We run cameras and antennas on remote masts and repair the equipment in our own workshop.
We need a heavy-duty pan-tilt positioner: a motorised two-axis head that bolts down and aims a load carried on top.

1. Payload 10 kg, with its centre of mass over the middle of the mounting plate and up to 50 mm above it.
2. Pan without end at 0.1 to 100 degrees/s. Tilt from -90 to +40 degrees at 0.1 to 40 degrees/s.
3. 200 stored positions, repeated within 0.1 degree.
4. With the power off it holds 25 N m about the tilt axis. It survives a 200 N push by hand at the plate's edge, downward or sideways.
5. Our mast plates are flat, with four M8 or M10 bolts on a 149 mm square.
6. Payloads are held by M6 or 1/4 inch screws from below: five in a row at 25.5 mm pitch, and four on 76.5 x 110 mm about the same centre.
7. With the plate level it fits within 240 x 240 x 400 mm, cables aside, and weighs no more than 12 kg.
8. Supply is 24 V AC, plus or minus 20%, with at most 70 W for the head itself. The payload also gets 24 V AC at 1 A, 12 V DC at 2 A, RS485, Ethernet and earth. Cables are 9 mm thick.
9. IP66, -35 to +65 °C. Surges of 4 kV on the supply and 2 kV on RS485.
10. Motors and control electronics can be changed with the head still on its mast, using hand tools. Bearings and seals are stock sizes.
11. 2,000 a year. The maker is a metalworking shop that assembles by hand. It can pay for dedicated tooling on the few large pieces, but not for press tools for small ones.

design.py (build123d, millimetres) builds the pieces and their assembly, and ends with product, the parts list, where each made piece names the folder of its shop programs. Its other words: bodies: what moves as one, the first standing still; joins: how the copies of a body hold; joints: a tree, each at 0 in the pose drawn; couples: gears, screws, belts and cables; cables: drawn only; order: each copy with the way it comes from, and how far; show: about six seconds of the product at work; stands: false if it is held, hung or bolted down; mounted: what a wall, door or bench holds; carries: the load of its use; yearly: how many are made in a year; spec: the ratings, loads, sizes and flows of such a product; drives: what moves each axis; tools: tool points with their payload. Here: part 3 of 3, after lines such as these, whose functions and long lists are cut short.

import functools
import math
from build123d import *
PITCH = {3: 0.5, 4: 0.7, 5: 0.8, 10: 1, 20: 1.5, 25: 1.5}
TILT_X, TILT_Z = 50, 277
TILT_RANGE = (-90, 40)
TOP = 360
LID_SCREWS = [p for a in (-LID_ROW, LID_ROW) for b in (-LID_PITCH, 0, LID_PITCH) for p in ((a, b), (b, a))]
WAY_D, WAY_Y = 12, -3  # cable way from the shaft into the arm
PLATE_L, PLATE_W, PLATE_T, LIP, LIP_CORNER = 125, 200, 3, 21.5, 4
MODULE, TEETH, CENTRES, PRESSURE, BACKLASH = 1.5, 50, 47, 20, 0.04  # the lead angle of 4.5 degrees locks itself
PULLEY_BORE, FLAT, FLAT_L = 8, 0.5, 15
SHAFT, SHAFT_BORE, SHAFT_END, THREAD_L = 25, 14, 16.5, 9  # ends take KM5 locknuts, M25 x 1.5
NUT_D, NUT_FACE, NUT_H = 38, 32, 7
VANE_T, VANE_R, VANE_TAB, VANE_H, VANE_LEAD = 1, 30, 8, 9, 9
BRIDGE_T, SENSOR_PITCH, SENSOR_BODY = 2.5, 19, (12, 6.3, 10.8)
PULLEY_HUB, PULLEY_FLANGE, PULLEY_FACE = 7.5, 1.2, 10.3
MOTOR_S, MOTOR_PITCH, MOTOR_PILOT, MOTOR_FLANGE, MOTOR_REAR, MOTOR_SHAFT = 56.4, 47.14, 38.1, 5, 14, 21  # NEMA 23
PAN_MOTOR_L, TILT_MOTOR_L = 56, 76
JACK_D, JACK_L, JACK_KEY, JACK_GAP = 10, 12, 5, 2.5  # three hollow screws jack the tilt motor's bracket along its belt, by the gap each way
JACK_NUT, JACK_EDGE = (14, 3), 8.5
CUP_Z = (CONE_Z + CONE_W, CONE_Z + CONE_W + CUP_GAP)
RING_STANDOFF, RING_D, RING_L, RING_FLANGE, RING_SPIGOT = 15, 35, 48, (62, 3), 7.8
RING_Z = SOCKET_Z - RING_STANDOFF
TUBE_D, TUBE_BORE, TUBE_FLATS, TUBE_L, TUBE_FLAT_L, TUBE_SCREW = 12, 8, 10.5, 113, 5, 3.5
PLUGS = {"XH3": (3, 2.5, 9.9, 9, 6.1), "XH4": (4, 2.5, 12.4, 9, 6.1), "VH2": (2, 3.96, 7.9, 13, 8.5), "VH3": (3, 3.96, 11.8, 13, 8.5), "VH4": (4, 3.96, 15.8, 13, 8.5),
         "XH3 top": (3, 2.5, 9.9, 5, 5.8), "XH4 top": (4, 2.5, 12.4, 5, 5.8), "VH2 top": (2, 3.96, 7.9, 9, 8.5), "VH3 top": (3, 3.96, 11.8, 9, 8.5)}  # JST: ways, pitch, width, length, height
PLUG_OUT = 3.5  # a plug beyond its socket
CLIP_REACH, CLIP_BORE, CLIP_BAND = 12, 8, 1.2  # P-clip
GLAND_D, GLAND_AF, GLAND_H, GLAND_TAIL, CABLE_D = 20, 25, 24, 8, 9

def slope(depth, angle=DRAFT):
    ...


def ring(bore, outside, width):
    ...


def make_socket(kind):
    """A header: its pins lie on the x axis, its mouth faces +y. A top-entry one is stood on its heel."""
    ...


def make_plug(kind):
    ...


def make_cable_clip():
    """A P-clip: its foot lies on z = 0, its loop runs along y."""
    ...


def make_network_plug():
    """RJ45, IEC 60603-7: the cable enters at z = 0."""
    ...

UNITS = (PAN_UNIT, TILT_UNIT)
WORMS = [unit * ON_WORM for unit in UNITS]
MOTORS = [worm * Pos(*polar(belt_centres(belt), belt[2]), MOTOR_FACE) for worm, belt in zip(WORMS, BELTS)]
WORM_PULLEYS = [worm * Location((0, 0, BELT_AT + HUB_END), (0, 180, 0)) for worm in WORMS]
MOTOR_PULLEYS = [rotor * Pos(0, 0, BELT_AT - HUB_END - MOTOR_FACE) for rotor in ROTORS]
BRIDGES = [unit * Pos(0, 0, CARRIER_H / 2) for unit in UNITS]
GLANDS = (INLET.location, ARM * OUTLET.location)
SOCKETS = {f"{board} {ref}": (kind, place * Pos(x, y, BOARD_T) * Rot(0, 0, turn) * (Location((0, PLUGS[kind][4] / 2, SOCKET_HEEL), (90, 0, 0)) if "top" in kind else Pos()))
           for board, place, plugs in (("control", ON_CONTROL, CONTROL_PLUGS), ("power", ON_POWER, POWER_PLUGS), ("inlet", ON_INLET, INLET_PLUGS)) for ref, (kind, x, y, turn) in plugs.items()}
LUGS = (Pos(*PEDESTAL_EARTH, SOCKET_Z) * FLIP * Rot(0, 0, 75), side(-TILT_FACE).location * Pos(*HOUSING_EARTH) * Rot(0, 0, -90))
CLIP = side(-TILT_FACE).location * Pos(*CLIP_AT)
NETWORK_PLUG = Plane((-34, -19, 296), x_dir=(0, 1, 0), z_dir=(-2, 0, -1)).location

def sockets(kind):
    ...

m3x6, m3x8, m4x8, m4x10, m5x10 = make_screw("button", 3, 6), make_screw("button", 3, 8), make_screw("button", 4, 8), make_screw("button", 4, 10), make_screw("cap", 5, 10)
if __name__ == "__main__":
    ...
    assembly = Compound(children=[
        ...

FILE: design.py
        *[place * make_socket("XH4") for place in sockets("XH4")],  # XH4 socket
        *[place * make_plug("XH4") for place in sockets("XH4")],  # XH4 plug
        *[place * make_socket("VH2") for place in sockets("VH2")],  # VH2 socket
        *[place * make_plug("VH2") for place in sockets("VH2")],  # VH2 plug
        *[place * make_socket("VH3") for place in sockets("VH3")],  # VH3 socket
        *[place * make_plug("VH3") for place in sockets("VH3")],  # VH3 plug
        *[place * make_socket("VH4") for place in sockets("VH4")],  # VH4 socket
        *[place * make_plug("VH4") for place in sockets("VH4")],  # VH4 plug
        *[place * make_socket("XH3 top") for place in sockets("XH3 top")],  # XH3 top socket
        *[place * make_plug("XH3 top") for place in sockets("XH3 top")],  # XH3 top plug
        *[place * make_socket("XH4 top") for place in sockets("XH4 top")],  # XH4 top socket
        *[place * make_plug("XH4 top") for place in sockets("XH4 top")],  # XH4 top plug
        *[place * make_socket("VH2 top") for place in sockets("VH2 top")],  # VH2 top socket
        *[place * make_plug("VH2 top") for place in sockets("VH2 top")],  # VH2 top plug
        *[place * make_socket("VH3 top") for place in sockets("VH3 top")],  # VH3 top socket
        *[place * make_plug("VH3 top") for place in sockets("VH3 top")],  # VH3 top plug
        CLIP * make_cable_clip(),  # Cable clip-1
        CLIP * Pos(0, 0, 2 * CLIP_BAND) * ring(4.3, 9, 0.8),  # Clip washer-1
        CLIP * Pos(0, 0, 2 * CLIP_BAND + 0.8) * m4x10,  # Clip screw-1
        NETWORK_PLUG * make_network_plug(),  # Network plug-1
    ])


# ---- The product

X, Y, Z = Vector(1, 0, 0), Vector(0, 1, 0), Vector(0, 0, 1)
AXES = {1: "Pan", 2: "Tilt"}
PAINT = "#8f8f82 paint"
STEEL = {"material": "stainless steel 304", "finish": "stainless steel"}


def copies(name, *numbers):
    return [f"{name}-{n}" for n in numbers]


def row(name, first, last):
    return copies(name, *range(first, last + 1))


def made(folder, material, finish, **more):
    return {"folder": folder, "material": material, "finish": finish, **more}


def bought(name, material, finish, grams, **more):
    return {"bought": name, "material": material, "finish": finish, "grams": grams, **more}


def thread(male, d, start, end):
    return {"male": male, "d": d, "pitch": PITCH[d], "from": list(start), "to": list(end)}


def put(names, way, travel, **more):
    return {"put": [names] if isinstance(names, str) else names, "from": list(way), "travel": travel, **more}


def along(place, way=Z):
    return (place * Pos(way)).position - place.position


def plug_name(key, part):
    kind = SOCKETS[key][0]
    return f"{kind} {part}-{[k for k in SOCKETS if SOCKETS[k][0] == kind].index(key) + 1}"


def worm_bodies(n):
    return ([f"Worm-{n}", f"Worm shaft-{n}", f"Worm pin-{n}", f"Worm shim-{n}", f"{AXES[n]} pulley-1", *copies("Pulley set screw", n, n + 4), *row("Worm bearing inner", 2 * n - 1, 2 * n)],
            [f"{AXES[n]} motor shaft-1", f"Motor pulley-{n}", *copies("Pulley set screw", n + 2, n + 6)])


def set_screws(n, pulley):
    return [put(f"Pulley set screw-{k}", along(pulley, way), 12) for k, way in ((n, Y), (n + 4, X))]


def worm_unit(n):
    """A carrier with its worm, bearings, pulley and sensor, built on the bench."""
    out, up, near, far = along(WORMS[n - 1]), along(UNITS[n - 1]), 2 * n - 1, 2 * n
    worm = {"group": f"worm {n}", "steps": [{"put": [f"Worm shaft-{n}"]}, put(f"Worm-{n}", out, 90), put(f"Worm pin-{n}", along(WORMS[n - 1], X), 20)]}
    return worm, {"group": f"worm unit {n}", "steps": [
        {"put": [f"Worm carrier-{n}"]}, put(f"@worm {n}", out, 90), put(f"Worm shim-{n}", -out, 15),
        put([f"Worm bearing inner-{near}", f"Worm bearing outer-{near}"], out, 40), put([f"Worm bearing inner-{far}", f"Worm bearing outer-{far}"], -out, 15),
        put(f"Bearing cap-{near}", out, 35), put(row("Cap screw", 4 * near - 3, 4 * near), out, 15),
        put(f"Bearing cap-{far}", -out, 10), put(row("Cap screw", 4 * far - 3, 4 * far), -out, 15),
        put(f"{AXES[n]} pulley-1", out, 30), *set_screws(n, WORM_PULLEYS[n - 1]),
        put(f"Sensor bridge-{n}", up, 10), put(row("Bridge screw", near, far), up, 15), put(f"Photo sensor-{n}", up, 15), put(row("Sensor screw", near, far), up, 10)]}


def motor_unit(n, bracket, *more):
    out = along(MOTORS[n - 1])
    return {"group": f"motor mount {n}", "steps": [{"put": [bracket]}, put(row("Motor nut", 4 * n - 3, 4 * n), out, 8), *more]}, {"group": f"motor unit {n}", "steps": [
        {"put": [f"{AXES[n]} motor {part}-1" for part in ("end caps", "stator", "shaft")]}, put(f"Motor pulley-{n}", out, 25), *set_screws(n + 2, MOTOR_PULLEYS[n - 1]),
        put(f"@motor mount {n}", out, 35), put(row("Motor screw", 4 * n - 3, 4 * n), -out, 85)]}


def wheel_steps(n):
    up = along(UNITS[n - 1])
    return [put(f"Key-{n}", up, 30), put(("Worm wheel-1", "@tilt wheel")[n - 1], up, 35), put(("Home vane-1", "Sensor vane-1")[n - 1], up, 15),
            put(f"Tab washer-{n}", up, 15), put(f"Locknut-{n}", up, 15)]


def mesh_steps(n):
    return [put(row("Carrier screw", 4 * n - 3, 4 * n), along(UNITS[n - 1]), 45), put(row("Mesh set screw", 2 * n - 1, 2 * n), along(UNITS[n - 1], -X), 8)]


def bonded_seals(name, first, last, way, travel):
    return [put([f"{name} seal washer-{n}", f"{name} seal lip-{n}"], way, travel) for n in range(first, last + 1)]


def board_plugs(board):
    return [plug_name(key, part) for key in SOCKETS if key.startswith(board) for part in ("socket", "plug")]


PAN_STEPPER = "NEMA stepper motor 23, 56 x 56, D shaft 8, 1.2 N m"
TILT_STEPPER = "NEMA stepper motor 23, 56 x 76, D shaft 8, 1.9 N m, 4.2 A winding of 2 mH"
SLIP_RING = "capsule slip ring 35 x 48, aluminium case and shaft with a flat, 3 x 10 A, 3 x 2 A and 100 Mbit Ethernet, 120 rpm"
GLAND = "short dome-nut gland for 9 mm cable, M20 x 1.5 entry thread, black polyamide, IP68"
FRAME_SEAL, COVER_SEAL = "bonded seal M5, 5.7 x 10 x 1, stainless and nitrile", "bonded seal M4, 4.5 x 7 x 1, stainless and nitrile"
PULLEY_THREAD = [thread(False, 4, way * PULLEY_BORE / 2 + Z * PULLEY_HUB / 2, way * 8 + Z * PULLEY_HUB / 2) for way in (X, Y)]
PIECES = {
    "Pedestal": made("pedestal", "aluminium A380", PAINT),
    "Housing": made("housing", "aluminium A380", PAINT),
    "Near cover": made("near_cover", "aluminium A380", PAINT),
    "Far cover": made("far_cover", "aluminium A380", PAINT),
    "Tilt arm": made("tilt_arm", "aluminium A380", PAINT),
    "Pan frame": made("pan_frame", "aluminium A380", "aluminium"),
    "Payload plate": made("payload_plate", "aluminium 5052-H32", PAINT),
    "Saddle": made("saddle", "mild steel S235", PAINT),
    "Bottom lid": made("bottom_lid", "aluminium 5052-H32", PAINT),
    "Arm lid": made("arm_lid", "aluminium 5052-H32", PAINT),
    "Lid gasket": made("lid_gasket", "foam", "black rubber"),
    "Arm gasket": made("arm_gasket", "foam", "black rubber"),
    "Pan spindle": made("pan_spindle", "stainless steel 303", "stainless steel"),
    "Tilt shaft": made("tilt_shaft", "stainless steel 303", "stainless steel"),
    "Seal sleeve": made("seal_sleeve", "stainless steel 303", "stainless steel"),
    "Drive tube": made("drive_tube", "aluminium 6061-T6", "aluminium"),
    "Worm shaft": made("worm_shaft", "steel C45", "ground steel"),
    "Cone spacer": made("cone_spacer", "stainless steel 303", "stainless steel"),
    "Worm carrier": made("worm_carrier", "aluminium 6061-T6", "aluminium"),
    "Bearing cap": made("bearing_cap", "mild steel S235", "zinc steel"),
    "Bearing retainer": made("bearing_retainer", "mild steel S235", "zinc steel"),
    "Sensor bridge": made("sensor_bridge", "mild steel S235", "zinc steel"),
    "Sensor vane": made("sensor_vane", "steel DC01", "zinc steel"),
    "Home vane": made("home_vane", "steel DC01", "zinc steel"),
    "Pan motor plate": made("pan_motor_plate", "mild steel S235", "zinc steel"),
    "Tilt motor bracket": made("tilt_motor_bracket", "mild steel S235", "zinc steel"),
    "Board tray": made("board_tray", "aluminium 5052-H32", "aluminium"),
    "Control board": made("control_board", "FR4", "green"),
    "Power board": made("power_board", "FR4", "green"),
    "Inlet board": made("inlet_board", "FR4", "green"),
    "Worm": bought("worm module 1.5, 1 start, right hand, bore 10 with pin hole, case hardened and ground, of a matched 50 : 1 set", "case-hardening steel 16MnCr5", "ground steel", 58),
    "Worm wheel": bought("throated worm wheel module 1.5, 50 teeth, CuSn12Ni, finish-bored 25 with keyway and pin hole, of a matched 50 : 1 set", "phosphor bronze", "bronze", 440),

    "Pan motor end caps": bought(PAN_STEPPER, "die-cast aluminium", "aluminium", 106),
    "Pan motor stator": bought(PAN_STEPPER, "laminated steel", "black paint", 585),
    "Pan motor shaft": bought(PAN_STEPPER, "stainless steel 303", "ground steel", 9),
    "Tilt motor end caps": bought(TILT_STEPPER, "die-cast aluminium", "aluminium", 106),
    "Tilt motor stator": bought(TILT_STEPPER, "laminated steel", "black paint", 935),
    "Tilt motor shaft": bought(TILT_STEPPER, "stainless steel 303", "ground steel", 9),
    "Motor pulley": bought("timing pulley HTD 3M, 20 teeth, 9 mm belt, bore 8", "aluminium 6061", "aluminium", 10, threads=PULLEY_THREAD),
    "Pan pulley": bought("timing pulley HTD 3M, 24 teeth, 9 mm belt, bore 8, no flanges", "aluminium 6061", "aluminium", 13, threads=PULLEY_THREAD),
    "Tilt pulley": bought("timing pulley HTD 3M, 48 teeth, 9 mm belt, bore 8, no flanges", "aluminium 6061", "aluminium", 53, threads=PULLEY_THREAD),
    "Pan belt": bought("timing belt round-tooth 3 mm, 9 wide, endless, 177 long, 59 teeth", "rubber", "black rubber", 4),
    "Tilt belt": bought("timing belt round-tooth 3 mm, 9 wide, endless, 240 long, 80 teeth", "rubber", "black rubber", 5),
    "Jack screw": bought("hollow set screw M10 x 1 x 12, hexagon 5 through, zinc plated", "steel", "zinc steel", 5, threads=[thread(True, JACK_D, (0, 0, 0), (0, 0, JACK_L))]),
    "Jack nut": bought("thin panel nut M10x1, hexagon 14, 3 thick, brass", "brass", "nickel", 2.5, threads=[thread(False, JACK_D, (0, 0, 0), (0, 0, JACK_NUT[1]))]),
    "Pan bearing cup": bought("taper roller bearing 32006, 30 x 55 x 17", "bearing steel 100Cr6", "ground steel", 56),
    "Pan bearing cone": bought("taper roller bearing 32006, 30 x 55 x 17", "bearing steel 100Cr6", "ground steel", 114),
    "Tilt bearing inner": {"bought": "BEARING 6005"},
    "Tilt bearing outer": {"bought": "BEARING 6005"},
    "Worm bearing inner": {"bought": "BEARING 6000"},
    "Worm bearing outer": {"bought": "BEARING 6000"},
    "Worm shim": bought("shim ring 10 x 16 x 0.2, steel, DIN 988", "steel", "bright steel", 0.2),
    "Cone shim": bought("precision shim ring 30 x 36 x 0.2, steel", "steel", "bright steel", 0.5),
    "Tilt shim": bought("shim ring 37 x 47 x 0.5, steel, DIN 988", "steel", "bright steel", 2.6),
    "Worm pin": bought("slotted spring pin ISO 8752 3 x 14, heavy duty, 6.32 kN", "spring steel", "oiled spring steel", 0.5, flexible=True),
    "Cover sleeve": bought("slotted spring pin ISO 13337 6 x 10, light duty, stainless", "stainless spring steel 301", "stainless steel", 0.9, flexible=True),
    "Cover seal": bought("closed-cell silicone foam cord 3 mm, spliced into a ring", "foam", "black rubber", 2),
    "Pan seal": bought("rotary shaft seal 40 x 55 x 7, type AS, nbr", "rubber", "black rubber", 17),
    "Tilt seal": bought("rotary shaft seal 35 x 47 x 7, type AS, nbr", "rubber", "black rubber", 12),
    "Frame O-ring": {"bought": "ORING 61x2"},
    "Foot O-ring": {"bought": "ORING 35x1.5"},
    "Hub O-ring": {"bought": "ORING 37x1.5"},
    "Bore circlip": bought("bore circlip DIN 472 55 x 2, groove 58 x 2.15", "spring steel", "black steel", 9, flexible=True),
    "Shaft circlip": bought("shaft circlip DIN 471 25 x 1.2, groove 23.9 x 1.3", "spring steel", "black steel", 2, flexible=True),
    "Locknut": bought("bearing locknut KM5, M25 x 1.5, DIN 981", "steel", "bright steel", 30, threads=[thread(False, SHAFT, (0, 0, 0), (0, 0, NUT_H))]),
    "Tab washer": bought("tab washer MB5, 25 x 42 x 1.25, DIN 5406", "steel", "bright steel", 6),
    "Key": bought("square-ended parallel key DIN6885 B 8 x 7 x 16, steel C45", "steel C45", "bright steel", 7),
    "Foot key": bought("parallel key DIN6885 A 8 x 7 x 16, steel C45", "steel C45", "bright steel", 6),
    "Arm key": bought("parallel key DIN6885 A 8 x 7 x 25, steel C45", "steel C45", "bright steel", 10),
    "Stop pin": bought("hardened dowel pin 5 m6 x 20, steel, ISO 8734", "hardened steel, 60 HRC", "ground steel", 3),
    "Slip ring stator": bought(SLIP_RING, "aluminium 6061", "aluminium", 110),
    "Slip ring rotor": bought(SLIP_RING, "aluminium 6061", "aluminium", 35),
    "Ring standoff": bought("male-female hexagon standoff M4 x 15 + 8, 7 across flats, brass", "brass", "brass", 5.4,
                            threads=[thread(True, 4, (0, 0, -1.05), (0, 0, -8)), thread(False, 4, (0, 0, RING_STANDOFF), (0, 0, RING_STANDOFF - 8))]),
    "Photo sensor": bought("slotted optical sensor, 3.1 mm slot, 5 V, with leads", "PC", "black plastic", 2),
    "Cable gland": bought(GLAND, "PA6", "black plastic", 12, threads=[thread(True, GLAND_D, (0, 0, 1), (0, 0, 1 - GLAND_TAIL))]),
    "Gland ring": bought(GLAND, "rubber", "black rubber", 0.3),
    "Bubble vial": bought("spirit level vial 6 x 6 x 25, acrylic", "acrylic", "#6f8f5a plastic", 1),
    "Thermal pad": bought("self-adhesive thermal gap pad 44 x 16 x 7, 3 W/mK", "silicone", "grey rubber", 14),
    "Network plug": bought("RJ45 crimp plug 8P8C, Cat 5e", "PC", "clear", 1.5),
    "Earth lug": bought("tinned earth lug for M4, 1.5 mm2", "copper", "tin", 1),
    "Cable clip": bought("nylon P-clip 8 mm, 10 wide, M4, black", "PA6", "black plastic", 1),
    "Frame seal washer": bought(FRAME_SEAL, "stainless steel 304", "stainless steel", 0.3),
    "Frame seal lip": bought(FRAME_SEAL, "rubber", "black rubber", 0.02),
    "Cover seal washer": bought(COVER_SEAL, "stainless steel 304", "stainless steel", 0.12),
    "Cover seal lip": bought(COVER_SEAL, "rubber", "black rubber", 0.01),
    "Earth washer": bought("toothed lock washer DIN 6797 A 4.3, 8 x 0.5, stainless", "stainless steel 304", "stainless steel", 0.1),
    "Clip washer": {"bought": "ISO7089 M4", **STEEL},
    "Lip washer": {"bought": "ISO7089 M5", **STEEL},
    "Lip spring washer": bought("spring lock washer M5, DIN 127 B, 5.1 x 9.2 x 1.2, stainless", "stainless steel 304", "stainless steel", 0.4),
    "Clinch nut": {"bought": "CLINCH M5", **STEEL},
    "Motor nut": {"bought": "CLINCH M5"},
    "Shaft bush": bought("ribbed rubber cable bush for a 14 mm hole, 8 long", "rubber", "black rubber", 0.6),
    "Arm bush": bought("ribbed rubber cable bush for a 12 mm hole, 11.5 long", "rubber", "black rubber", 0.6),
    "Board standoff": {"bought": "STANDOFF M3x8"},
    **{name: {"bought": size, **STEEL} for size, names in {
        "ISO4762 M4x16": ["Cover screw"], "ISO4762 M4x25": ["Lower cover screw"], "ISO4762 M5x35": ["Carrier screw"], "ISO4762 M5x10": ["Motor screw"], "ISO4762 M5x12": ["Lip screw"],
        "ISO7380 M3x6": ["Sensor screw"], "ISO7380 M3x8": ["Arm lid screw", "Board screw"], "ISO7380 M4x8": ["Lid screw", "Cap screw", "Bridge screw", "Tray screw", "Earth screw", "Inlet screw"],
        "ISO7380 M4x10": ["Slip ring screw", "Bracket screw", "Clip screw"], "ISO7380 M4x20": ["Jack bolt"], "ISO7380 M5x16": ["Frame screw"], "ISO10642 M4x12": ["Saddle screw"],
        "ISO10642 M3x10": ["Retainer screw"], "ISO4026 M4x4": ["Pulley set screw", "Mesh set screw"], "ISO4026 M3x3": ["Tube set screw"]}.items() for name in names},
    **{f"{kind} {part}": bought(f"JST {kind[:2]} {kind[4:] or 'side'}-entry header and keyed plug, {kind[2]} ways, {3 if kind[0] == 'X' else 10} A", "PA6", "white plastic", 1) for kind in PLUGS for part in ("socket", "plug")},
}

BASE = ["Pedestal-1", "Bubble vial-1", "Cable gland-1", "Gland ring-1", "Lid gasket-1", "Bottom lid-1", *row("Lid screw", 1, len(LID_SCREWS)), "Pan spindle-1", "Foot O-ring-1", "Key-1", "Foot key-1",
        *copies("Tab washer", 1, 3), *copies("Locknut", 1, 3), *row("Ring standoff", 1, 5), "Slip ring stator-1", *row("Slip ring screw", 1, 3), "Earth lug-1", "Earth washer-1", "Earth screw-1",
        "Inlet board-1", *row("Inlet screw", 1, 2), *board_plugs("inlet"), *row("Pan bearing cone", 1, 2), "Cone spacer-1", "Cone shim-1", "Worm wheel-1", "Home vane-1"]
CRADLE = ["Tilt arm-1", "Tilt shaft-1", "Arm key-1", "Seal sleeve-1", *row("Hub O-ring", 1, 2), *row("Tilt bearing inner", 1, 2), "Shaft circlip-1", "Key-2", "Worm wheel-2", "Stop pin-1", "Sensor vane-1",
          "Tab washer-2", "Locknut-2", "Arm gasket-1", "Arm lid-1", *row("Arm lid screw", 1, 4), "Saddle-1", *row("Saddle screw", 1, 4), "Shaft bush-1", "Arm bush-1", *row("Clinch nut", 1, 4),
          "Payload plate-1", *row("Lip washer", 1, 4), *row("Lip spring washer", 1, 4), *row("Lip screw", 1, 4), "Cable gland-2", "Gland ring-2"]
HEAD = ["Housing-1", "Near cover-1", "Far cover-1", "Pan frame-1", "Pan seal-1", "Frame O-ring-1", "Slip ring rotor-1", "Drive tube-1", "Tube set screw-1", "Pan belt-1", "Tilt belt-1", "Tilt shim-1",
        "Pan motor plate-1", "Tilt motor bracket-1", "Board tray-1", "Control board-1", "Power board-1", "Cable clip-1", "Clip washer-1", "Clip screw-1", "Earth lug-2", "Earth washer-2", "Earth screw-2", "Network plug-1",
        *[f"{axis} motor {part}-1" for axis in AXES.values() for part in ("end caps", "stator")], *board_plugs("control"), *board_plugs("power"),
        *[copy for count, names in {
            2: ["Cover seal", "Thermal pad", "Bore circlip", "Pan bearing cup", "Worm carrier", "Sensor bridge", "Photo sensor", "Tilt seal", "Tilt bearing outer", "Bearing retainer"],
            3: ["Bracket screw", "Jack screw", "Jack nut", "Jack bolt"],
            4: ["Frame seal washer", "Frame seal lip", "Frame screw", "Worm bearing outer", "Bearing cap", "Mesh set screw", "Bridge screw", "Sensor screw", "Tray screw", "Lower cover screw", "Cover sleeve"], 6: ["Retainer screw", "Cover screw"],
            8: ["Carrier screw", "Motor screw", "Motor nut", "Board standoff", "Board screw"], 10: ["Cover seal washer", "Cover seal lip"], 16: ["Cap screw"]}.items() for name in names for copy in row(name, 1, count)]]

# Screws and set screws that clamp metal on metal go in with medium threadlocker; those on plastics, boards and earth lugs go in dry. Worms and taper bearings run in synthetic grease.
# Each locknut clamps its stack solid and is held by its tab washer. Shims are picked: for the pan bearings' preload, and for the end float of the tilt shaft and of each worm.
# Each mesh is set once, before its motor goes in: the carrier is pushed home, drawn back to the backlash by its two set screws, and clamped. The ground sets need no running in.
ORDER = [
    *worm_unit(1), *worm_unit(2), *motor_unit(1, "Pan motor plate-1"), *motor_unit(2, "Tilt motor bracket-1", put(row("Jack screw", 1, 3), -Y, 15), put(row("Jack nut", 1, 3), -Y, 12)),
    {"group": "spindle", "steps": [{"put": ["Pan spindle-1"]}, put("Pan bearing cone-1", Z, 75)]},
    {"group": "pan gear", "steps": [
        {"put": ["Pan frame-1"]}, put("Bore circlip-1", -Z, 35), put("Bore circlip-2", Z, 25), put("Pan bearing cup-1", -Z, 35), put("Pan bearing cup-2", Z, 25),
        put("@spindle", -Z, 85), put("Cone spacer-1", Z, 55), put("Cone shim-1", Z, 50), put("Pan bearing cone-2", Z, 50), put("Pan seal-1", -Z, 45), *wheel_steps(1),
        put("Frame O-ring-1", -Z, 40), put("Foot O-ring-1", -Z, 35), put("Foot key-1", -X, 10), {"put": ["@worm unit 1"], "path": [[-6, 0, 0], [0, 0, 45]]}, *mesh_steps(1)]},
    {"group": "saddle", "steps": [{"put": ["Saddle-1"]}, put(row("Clinch nut", 1, 2), Y, 8), put(row("Clinch nut", 3, 4), -Y, 8)]},
    {"group": "arm", "steps": [{"put": ["Tilt arm-1"]}, put(["Cable gland-2", "Gland ring-2"], along(GLANDS[1]), 20)]},
    {"group": "tilt shaft", "steps": [{"put": ["Tilt shaft-1"]}, put("Hub O-ring-1", Y, 85), put("Arm key-1", -Z, 12)]},
    {"group": "sleeve", "steps": [{"put": ["Seal sleeve-1"]}, put("Hub O-ring-2", -Y, 8)]},
    {"group": "tilt wheel", "steps": [{"put": ["Worm wheel-2"]}, put("Stop pin-1", -Y, 25)]},
    *[{"group": f"{board} board", "steps": [{"put": [f"{board.title()} board-1"]}, *[put([plug_name(key, "socket"), plug_name(key, "plug")], way, 12) for key in SOCKETS if key.startswith(board)]]}
      for board, way in (("control", Y), ("power", X), ("inlet", -Z))],
    {"group": "electronics", "steps": [
        {"put": ["Board tray-1"]}, put(row("Board standoff", 1, 4), -Y, 12), put(row("Board standoff", 5, 8), -X, 12), put("Thermal pad-1", Y, 12), put("Thermal pad-2", X, 12),
        put("@power board", X, 20), put(row("Board screw", 5, 8), X, 12), put("@control board", Y, 20), put(row("Board screw", 1, 4), Y, 12)]},
    *[{"group": f"{name} cover", "steps": [{"put": [f"{name.title()} cover-1"]}, put(row("Cover sleeve", 2 * n - 1, 2 * n), way, 12), put(f"Cover seal-{n}", way, 8)]} for n, name, way in ((1, "near", Y), (2, "far", -Y))],
    {"group": "head", "steps": [
        {"put": ["Housing-1"]}, {"put": ["@pan gear"], "path": [[0, 0, 41], [0, -120, 0]]}, *bonded_seals("Frame", 1, 4, -Z, 10), put(row("Frame screw", 1, 4), -Z, 20),
        put("@arm", Z, 100), put("@tilt shaft", -Y, 125), put("@sleeve", Y, 55), put("Tilt seal-1", -Y, 35), put("Tilt seal-2", Y, 50),
        put(["Tilt bearing inner-1", "Tilt bearing outer-1"], -Y, 25), put(["Tilt bearing inner-2", "Tilt bearing outer-2"], Y, 45), put("Shaft circlip-1", -Y, 10), put("Shaft bush-1", -Y, 15), put("Arm bush-1", Z, 75),
        put("Bearing retainer-2", Y, 35), put(row("Retainer screw", 4, 6), Y, 20), *wheel_steps(2), put("Tilt shim-1", -Y, 15), put("Bearing retainer-1", -Y, 15), put(row("Retainer screw", 1, 3), -Y, 20),
        {"put": ["@worm unit 2"], "path": [[0, 0, -6], [0, 50, 0]]}, *mesh_steps(2),
        put("@motor unit 1", -Y, 80), put(row("Bracket screw", 1, 3), -Y, 25), put("@motor unit 2", -Y, 80), put(row("Jack bolt", 1, 3), -Y, 25),
        # With the motor slack, each endless belt is hooked into the motor's pulley and slid sideways onto the worm's, which has no flanges; the motor is then drawn tight
        {"put": ["Pan belt-1"], "in_place": "wound"}, {"put": ["Tilt belt-1"], "in_place": "wound"},
        put("@electronics", Y, 110), put(row("Tray screw", 1, 4), Y, 20),
        put("Earth lug-2", -Y, 15), put("Earth washer-2", -Y, 15), put("Earth screw-2", -Y, 20), put("Cable clip-1", -Y, 15), put("Clip washer-1", -Y, 15), put("Clip screw-1", -Y, 20)]},
    {"group": "slip ring", "steps": [{"put": ["Slip ring stator-1", "Slip ring rotor-1"]}, put("Drive tube-1", Z, 15), put("Tube set screw-1", X, 8)]},
    {"put": ["Pedestal-1"]}, put("Bubble vial-1", Z, 12), put(["Cable gland-1", "Gland ring-1"], along(GLANDS[0]), 20),
    put("@head", Z, 40), put("Tab washer-3", -Z, 90), put("Locknut-3", -Z, 90), put(row("Ring standoff", 1, 5), -Z, 95), put("Earth lug-1", -Z, 90), put("Earth washer-1", -Z, 90), put("Earth screw-1", -Z, 95),
    put("@slip ring", -Z, 185), put(row("Slip ring screw", 1, 3), -Z, 80), put("@inlet board", -Z, 70), put(row("Inlet screw", 1, 2), -Z, 80),
    put("Lid gasket-1", -Z, 15), put("Bottom lid-1", -Z, 15), put(row("Lid screw", 1, len(LID_SCREWS)), -Z, 20),
    put("Arm gasket-1", Z, 15), put("Arm lid-1", Z, 15), put(row("Arm lid screw", 1, 4), Z, 15), put("@saddle", Z, 30), put(row("Saddle screw", 1, 4), Z, 20),
    put("@near cover", -Y, 40), *bonded_seals("Cover", 1, 5, -Y, 25), put(row("Lower cover screw", 1, 2) + row("Cover screw", 1, 3), -Y, 40),
    put("@far cover", Y, 40), *bonded_seals("Cover", 6, 10, Y, 25), put(row("Lower cover screw", 3, 4) + row("Cover screw", 4, 6), Y, 40),
    put("Payload plate-1", Z, 30),
    *[put(row(name, first, first + 1), way, travel) for first, way in ((1, -Y), (3, Y)) for name, travel in (("Lip washer", 8), ("Lip spring washer", 8), ("Lip screw", 20))],
    put("Network plug-1", along(NETWORK_PLUG), 15),
]


def cable(d, finish, body, corners, radius=0, beside=(0, 0), then=None):
    """A cable round corners, bent to radius. beside: its place in a bundle; then: (n, body), the body that carries it from corner n on."""
    points = [Vector(c) for c in corners]
    ways = [(b - a).normalized() for a, b in zip(points, points[1:])]
    across = (X if abs(ways[0].X) < 0.9 else Y).project_to_plane(Plane((0, 0, 0), z_dir=ways[0])).normalized()
    shift = across * beside[0] + ways[0].cross(across) * beside[1]
    marks = [(0, points[0] + shift, ways[0])]
    for n, (corner, a, b) in enumerate(zip(points[1:], ways, ways[1:]), 1):
        angle = a.get_angle(b)
        if angle < 0.5:
            marks.append((n, corner + shift, a))
            continue
        reach, hinge = slope(radius or 3.2 * d, angle / 2), Axis((0, 0, 0), a.cross(b))
        inward = (b - a * a.dot(b)).normalized() * (radius or 3.2 * d)
        steps = math.ceil(angle / 50)
        marks += [(n, corner - a * reach + inward + (shift - inward).rotate(hinge, angle * k / steps), a.rotate(hinge, angle * k / steps)) for k in range(steps + 1)]
        shift = shift.rotate(hinge, angle)
    marks.append((len(points) - 1, points[-1] + shift, ways[-1]))
    return {"d": d, "finish": finish, "through": [[then[1] if then and n >= then[0] else body, [round(c, 1) for c in p], [round(c, 3) for c in way]] for n, p, way in marks]}


def at_plug(key, out=0):
    kind, place = SOCKETS[key]
    return (place * Pos(0, PLUGS[kind][3] + PLUG_OUT + out, PLUGS[kind][4] / 2)).position


def at(place, x=0, y=0, z=0):
    return (place * Pos(x, y, z)).position


def from_gland(beside, key, *corners):
    """From the base cable's end, by those corners, up into a plug of the inlet board."""
    plug = at_plug(key)
    return [at(GLANDS[0], *beside, -GLAND_TAIL), *corners, (plug.X, plug.Y, INLET_LEADS), plug]


def from_ring(key):
    """From the slip ring's case up into a plug of the inlet board."""
    plug = at_plug(key)
    return [Vector(plug.X, plug.Y).normalized() * (RING_D / 2) + Z * RING_LEADS, (plug.X, plug.Y, RING_LEADS), plug]


def tie(body, centre, half, tail):
    """A twist tie round a hank: half its width and height."""
    c, w, h = Vector(centre), Y * half[0], Z * half[1]
    return cable(1.5, BLACK, body, [c + h, c + h + w, c - h + w, c - h - w, c + h - w, c + h, c + h + w / 2 + Vector(tail)], 5)


def bight(way, first, last):
    """The two corners of a turn at one end of the base cable's hank, by their heights in it."""
    return [at(HANK, way * BIGHT[0], -way * BIGHT[1], first), at(HANK, way * BIGHT[0], way * BIGHT[1], last)]


BLACK, GREY, RED, YELLOW, WHITE = "black rubber", "grey rubber", "#b0282c plastic", "#c9b53a plastic", "white plastic"
POWER_D, NET_D, THIN_D = 3.4, 2.6, 2.4
ROTOR_Z, RISER, LOFT_Y = RING_Z + 10, RING_Z + TUBE_L + 13, -61
CLIP_EYE = at(CLIP, CLIP_REACH, 0, CLIP_BORE / 2 + CLIP_BAND)
TO_PAYLOAD = [CLIP_EYE - Z * 8, CLIP_EYE + Z * 20, (TILT_X, -66, TILT_Z - 1), (TILT_X, -24, TILT_Z - 1), (TILT_X, WAY_Y + 1, TILT_Z - 1), (TILT_X, WAY_Y + 1, TILT_Z + 26),
              at(GLANDS[1], z=-31), at(GLANDS[1], z=-GLAND_TAIL)]
RING_LEADS, INLET_LEADS = RING_Z - RING_L + 6, 32  # heights of the leads from the slip ring and from the base cable
PAN_LEADS = at(MOTORS[0], MOTOR_S / 2, 0, MOTOR_REAR / 2 - PAN_MOTOR_L)
TILT_LEADS = at(MOTORS[1], -4.5, MOTOR_S / 2, MOTOR_REAR / 2 - TILT_MOTOR_L)
HANK, BIGHT, WAIST = Location((-166, -9, 57), (-6, 5, -16)), (64, 59.5), 7
HANK_END = at(HANK, -50, 30, 7)
BREAKOUT, SHEATH = (-84, 0, 277), [(-97, 16, 279), (-80, 10, 285), (-52, 14, 304), (-30, 16.5, 308)]

# Supply rails. With both axes at their rating the shafts take 44 W and the head 64 W of its 70; the payload's 24 VA and 24 W come on top.
#   24 V AC, 4.2 A rms for the head and 7 A with a full payload (a 180 VA transformer): base cable > inlet board J1 > a 10 A slow fuse in each leg, varistors across the legs and to earth
#     > J2 > slip ring (a 10 A ring a pole) > power board J1. 1 A goes on through a 1.6 A fuse to the payload at J3.
#   29 V DC (33 at rest), 2.5 A: bridge and capacitors on the power board > J2 > control board J1; feeds both stepper drivers. The capacitors take what is left of a surge.
#   12 V DC, 2 A: step-down converter on the power board > J3 > payload.
#   5 V DC, 0.2 A: step-down converter on the control board; controller, RS485 transceiver and both sensors.
# Pan motor, 2.7 A peak a phase: driver U2, control J2. Tilt motor, 2 A peak, so that a stall on a stop puts 1 kN into the mesh: driver U3, control J3.
# Pan home sensor: control J4. Tilt limit sensor: control J5.
# RS485: inlet J3 > J4 > slip ring > control J6 > J7 > payload. Its transceiver is isolated, so the bus's ground has no way to the supply; it and both lines are clamped to earth at the inlet.
# Ethernet: inlet J5 > J6 > slip ring > control J9 > J10 > payload. Earth: the pedestal's lug > the inlet board's pillars > J2 > slip ring > the housing's lug > payload.
# The worms lock themselves and the motors hold at rest, so there is no brake; steps are counted from home and the drivers report a stall, so there is no encoder; there is no stop button or fan.
# The address switches are set with the far cover off; the main fuses are changed with the bottom lid off, the payload's with the near cover off.
CABLES = [
    # The base cable and its hank
    cable(CABLE_D, BLACK, "base", [at(GLANDS[0], z=-GLAND_TAIL), at(GLANDS[0], z=GLAND_H + 12), at(HANK, 0, WAIST - 2), *bight(-1, -2, 6), at(HANK, 0, -WAIST, -2), *bight(1, -2, -14), at(HANK, 0, WAIST, -6),
                                 *bight(-1, -11, -9), at(HANK, 0, -WAIST, 7), *bight(1, 12, 3), at(HANK, 0, WAIST, 3), HANK_END], 27.5),
    cable(THIN_D, GREY, "base", [HANK_END, HANK_END + Vector(-3, 8, 1), HANK_END + Vector(-6, 10, 14)]),
    tie("base", at(HANK), (19, 11), (0, 0, 3)),
    cable(POWER_D, RED, "base", from_gland((0, 2.3), "inlet J1", at(GLANDS[0], 0, 2.3, -32), (-27, 4, INLET_LEADS))),
    cable(THIN_D, BLACK, "base", from_gland((2.8, 0), "inlet J3", at(GLANDS[0], 2.8, 0, -21), (-42, 10, INLET_LEADS))),
    cable(NET_D, GREY, "base", from_gland((-2.8, 0), "inlet J5", at(GLANDS[0], -2.8, 0, -30), (42, -25, INLET_LEADS))),
    cable(THIN_D, YELLOW, "base", [at(GLANDS[0], 0, -2.4, -GLAND_TAIL), at(GLANDS[0], 0, -2.4, -18), (-36, -31, 60), at(LUGS[0], 28, 0, 2.2), at(LUGS[0], 16, 0, 2.2)]),
    *[cable(d, finish, "base", from_ring(key)) for d, finish, key in ((POWER_D, RED, "inlet J2"), (THIN_D, BLACK, "inlet J4"), (NET_D, GREY, "inlet J6"))],
    # From the slip ring's rotor up the drive tube
    cable(POWER_D, RED, "head", [(2.1, 0, ROTOR_Z), (2.1, 0, RISER), (2.1, LOFT_Y, RISER), at_plug("power J1", 15) + Vector(-24, 0, 0), at_plug("power J1", 15), at_plug("power J1")]),
    cable(THIN_D, BLACK, "head", [(0, 2.6, ROTOR_Z), (0, 2.6, RISER - 3), (-20, 30, RISER), (-21, 38, 215), at_plug("control J6", 22), at_plug("control J6")]),
    cable(THIN_D, YELLOW, "head", [(0, -2.6, ROTOR_Z), (0, -2.6, RISER - 4), (0, -30, RISER - 4), (-14, -43, RISER - 4), at(LUGS[1], 36, 0, 2.2), at(LUGS[1], 16, 0, 2.2)]),
    cable(NET_D, GREY, "head", [(-2.1, 0, ROTOR_Z), (-2.1, 0, RISER + 3), (-27, 29, RISER + 3), (-84, 31, 203), at_plug("control J9", 9) + Z * 33, at_plug("control J9", 9), at_plug("control J9")]),
    # Between boards, motors and sensors
    cable(3, RED, "head", [at_plug("power J2"), at_plug("power J2", 9), at_plug("control J1", 8), at_plug("control J1")]),
    cable(POWER_D, BLACK, "head", [PAN_LEADS, (at_plug("control J2").X, PAN_LEADS.Y, PAN_LEADS.Z), at_plug("control J2", 14.5), at_plug("control J2")]),
    cable(POWER_D, BLACK, "head", [TILT_LEADS, (TILT_LEADS.X, at_plug("control J3").Y, TILT_LEADS.Z), at_plug("control J3", 30), at_plug("control J3")]),
    cable(2, GREY, "head", [at(BRIDGES[0], -VANE_R, SENSOR_BODY[1] / 2, BRIDGE_T + 2), (-31, 36, 178), (-31, 36, 207), at_plug("control J4", 11.5), at_plug("control J4")]),
    cable(2, GREY, "head", [at(BRIDGES[1], -VANE_R, SENSOR_BODY[1] / 2, BRIDGE_T + 2), (62, 70, 247), (62, 70, 196), at_plug("control J5", 14), at_plug("control J5")]),
    # To the payload: through the clip, the tilt shaft and the arm
    cable(POWER_D, RED, "head", [at_plug("power J3"), at_plug("power J3", 21), (8, -67, 155), (8, -67, 190), (8, -52, 222), CLIP_EYE + Vector(2.1, 0, -26), CLIP_EYE + Vector(2.1, 0, -8)]),
    cable(THIN_D, BLACK, "head", [at_plug("control J7"), at_plug("control J7", 30), (-19, 40, 226), (-19, -20, 215), (-14, CLIP_EYE.Y - 2.6, 215), CLIP_EYE + Vector(0, -2.6, -22), CLIP_EYE + Vector(0, -2.6, -8)]),
    cable(NET_D, GREY, "head", [at_plug("control J10"), at_plug("control J10", 8.5), (-88, 51.5, 186), (-86, 52, 214), (-60, 34, 232), (-23, 30, 232), (-22, -22, 222), (-6, CLIP_EYE.Y, 222),
                                CLIP_EYE + Vector(-2.1, 0, -24), CLIP_EYE + Vector(-2.1, 0, -8)]),
    cable(THIN_D, YELLOW, "head", [at(LUGS[1], 16, 0, 2.2), at(LUGS[1], 28, 0, 2.2), CLIP_EYE + Vector(0, 2.6, -25), CLIP_EYE + Vector(0, 2.6, -8)]),
    *[cable(d, finish, "head", TO_PAYLOAD, 13, beside, (3, "cradle")) for d, finish, beside in ((POWER_D, RED, (2.1, 0)), (NET_D, GREY, (-2.1, 0)), (THIN_D, BLACK, (0, -2.6)), (THIN_D, YELLOW, (0, 2.6)))],
    cable(CABLE_D, BLACK, "cradle", [at(GLANDS[1], z=-GLAND_TAIL), at(GLANDS[1], z=GLAND_H + 3), (-56, 0, 293), BREAKOUT], 60, then=(2, "head")),
    cable(5, BLACK, "head", [BREAKOUT, (-120, -23, 258), (-124, 29, 269), *SHEATH[1:3], (-9, 19, 312), at(NETWORK_PLUG, z=-19), at(NETWORK_PLUG, z=8)]),
    cable(CABLE_D, BLACK, "head", SHEATH),
    cable(5, BLACK, "head", [BREAKOUT, (-108, 2, 262), (-130, 2, 256), (-142, 0, 234)]),
    cable(5, BLACK, "head", [BREAKOUT, (-98, -9, 261), (-122, -12, 245)]),
    cable(THIN_D, RED, "head", [(-58, -3, 289), (-76, -5, 275), (-96, -3, 264)]),
    cable(THIN_D, YELLOW, "head", [BREAKOUT, (-95, 0, 258), (-97, 0, 238), (-116, -4, 237)]),
    cable(THIN_D, YELLOW, "head", [(-100, 0, 266), (-134, -4, 262), (-128, -4, 248)]),
    *[cable(11, WHITE, "head", sleeve) for sleeve in ([(-119, -5, 258), (-135, -5, 241)], [(-114, -4, 238), (-133, -4, 231)])],
    tie("head", (-80, 3, 282), (12, 10), (-9, 0, 6)),
]

product = {
    "name": "Heavy-duty pan-tilt positioner",
    "yearly": 2000,
    "pieces": PIECES,
    "bodies": {"base": BASE, "head": HEAD, "cradle": CRADLE,
               **{f"{axis} {part}": names for n, axis in ((1, "pan"), (2, "tilt")) for part, names in zip(("worm", "rotor"), worm_bodies(n))}},
    "joins": [["Bubble vial-1", "Pedestal-1", "glue"], *[[name, "Board tray-1", "glue"] for name in row("Thermal pad", 1, 2)], ["Pan bearing cone-1", "Pan spindle-1", "press"],
              *[[f"Worm pin-{n}", f"{name}-{n}", "press"] for n in AXES for name in ("Worm shaft", "Worm")], *[[f"Cover sleeve-{n}", "Near cover-1" if n < 3 else "Far cover-1", "press"] for n in range(1, 5)],
              ["Stop pin-1", "Worm wheel-2", "press"], ["Pan seal-1", "Pan frame-1", "press"],
              *[[name, "Pan frame-1", "press"] for name in row("Pan bearing cup", 1, 2)], *[[name, "Housing-1", "press"] for name in row("Tilt seal", 1, 2)],
              *[[name, "Tilt shaft-1", "press"] for name in row("Tilt bearing inner", 1, 2)], *[[f"Worm bearing inner-{n}", f"Worm shaft-{(n + 1) // 2}", "press"] for n in range(1, 5)],
              *[[name, "Tilt shaft-1", "press"] for name in ("Shaft bush-1", "Arm bush-1")], *[[name, "Saddle-1", "press"] for name in row("Clinch nut", 1, 4)],
              *[[f"Motor nut-{n}", "Pan motor plate-1" if n < 5 else "Tilt motor bracket-1", "press"] for n in range(1, 9)], *[[name, "Board tray-1", "press"] for name in row("Board standoff", 1, 8)],
              *[[plug_name(key, "socket"), f"{key.split()[0].title()} board-1", "solder"] for key in SOCKETS]],
    "joints": [
        {"name": "pan", "type": "hinge", "on": "base", "moves": "head", "at": [0, 0, sum(CUP_Z) / 2], "axis": [0, 0, 1]},
        {"name": "tilt", "type": "hinge", "on": "head", "moves": "cradle", "at": [TILT_X, 0, TILT_Z], "axis": [0, -1, 0], "range": list(TILT_RANGE)},
        *[{"name": f"{axis} {part}", "type": "hinge", "on": "head", "moves": f"{axis} {part}", "at": list(place.position), "axis": list(along(place))}
          for part, places in (("worm", WORMS), ("rotor", MOTORS)) for axis, place in zip(("pan", "tilt"), places)]],
    "couples": [
        {"follows": "pan worm", "drive": "pan", "ratio": TEETH, "between": ["Worm-1", "Worm wheel-1"]},
        {"follows": "tilt worm", "drive": "tilt", "ratio": TEETH, "between": ["Worm-2", "Worm wheel-2"]},
        {"follows": "pan rotor", "drive": "pan worm", "between": ["Motor pulley-1", "Pan pulley-1"], "belt": "Pan belt-1"},
        {"follows": "tilt rotor", "drive": "tilt worm", "between": ["Motor pulley-2", "Tilt pulley-1"], "belt": "Tilt belt-1"}],
    # Pan 60 : 1, 57% efficient: its motor's 0.3 N m at 1000 rpm pull out at 10 N m. Tilt 120 : 1, 49% efficient: its motor's 0.5 N m at 800 rpm pull out at 29 N m, twice what the payload asks.
    # When slow each motor gives some 0.6 N m, and a worm that starts from rest is 38% efficient.
    "drives": [{"joint": "pan", "by": ["Pan motor stator-1", "Pan motor shaft-1"], "rated": 6.8, "peak": 13, "speed": 100},
               {"joint": "tilt", "by": ["Tilt motor stator-1", "Tilt motor shaft-1"], "rated": 16, "peak": 27, "speed": 40}],
    "tools": [{"on": "Payload plate-1", "at": [TILT_X, 0, TOP + 50], "payload_kg": 10}],
    "carries": [{"on": ["Payload plate-1"], "newtons": 98}],
    "cables": CABLES,
    "order": ORDER,
    "show": [{"move": {"pan": 60, "tilt": 40}, "seconds": 1}, {"move": {"pan": 200, "tilt": -20}, "seconds": 1.5}, {"move": {"pan": 300, "tilt": -90}, "seconds": 1.8},
             {"move": {"pan": 360, "tilt": 0}, "seconds": 2.3}],
    "stands": False,
    "mounted": ["Pedestal-1"],
    "spec": {"size": [214, 213, 360], "grams": 10000, "volts": 24, "watts": 70, "ip": 66,
             "loads": [{"joint": "tilt", "newton_metres": 25}, *[{"on": "Payload plate-1", "newtons": 200, "way": list(way), "at": [TILT_X, -PLATE_W / 2 + 2 * PLATE_T, TOP]} for way in (-Z, Y, X)]]},
}
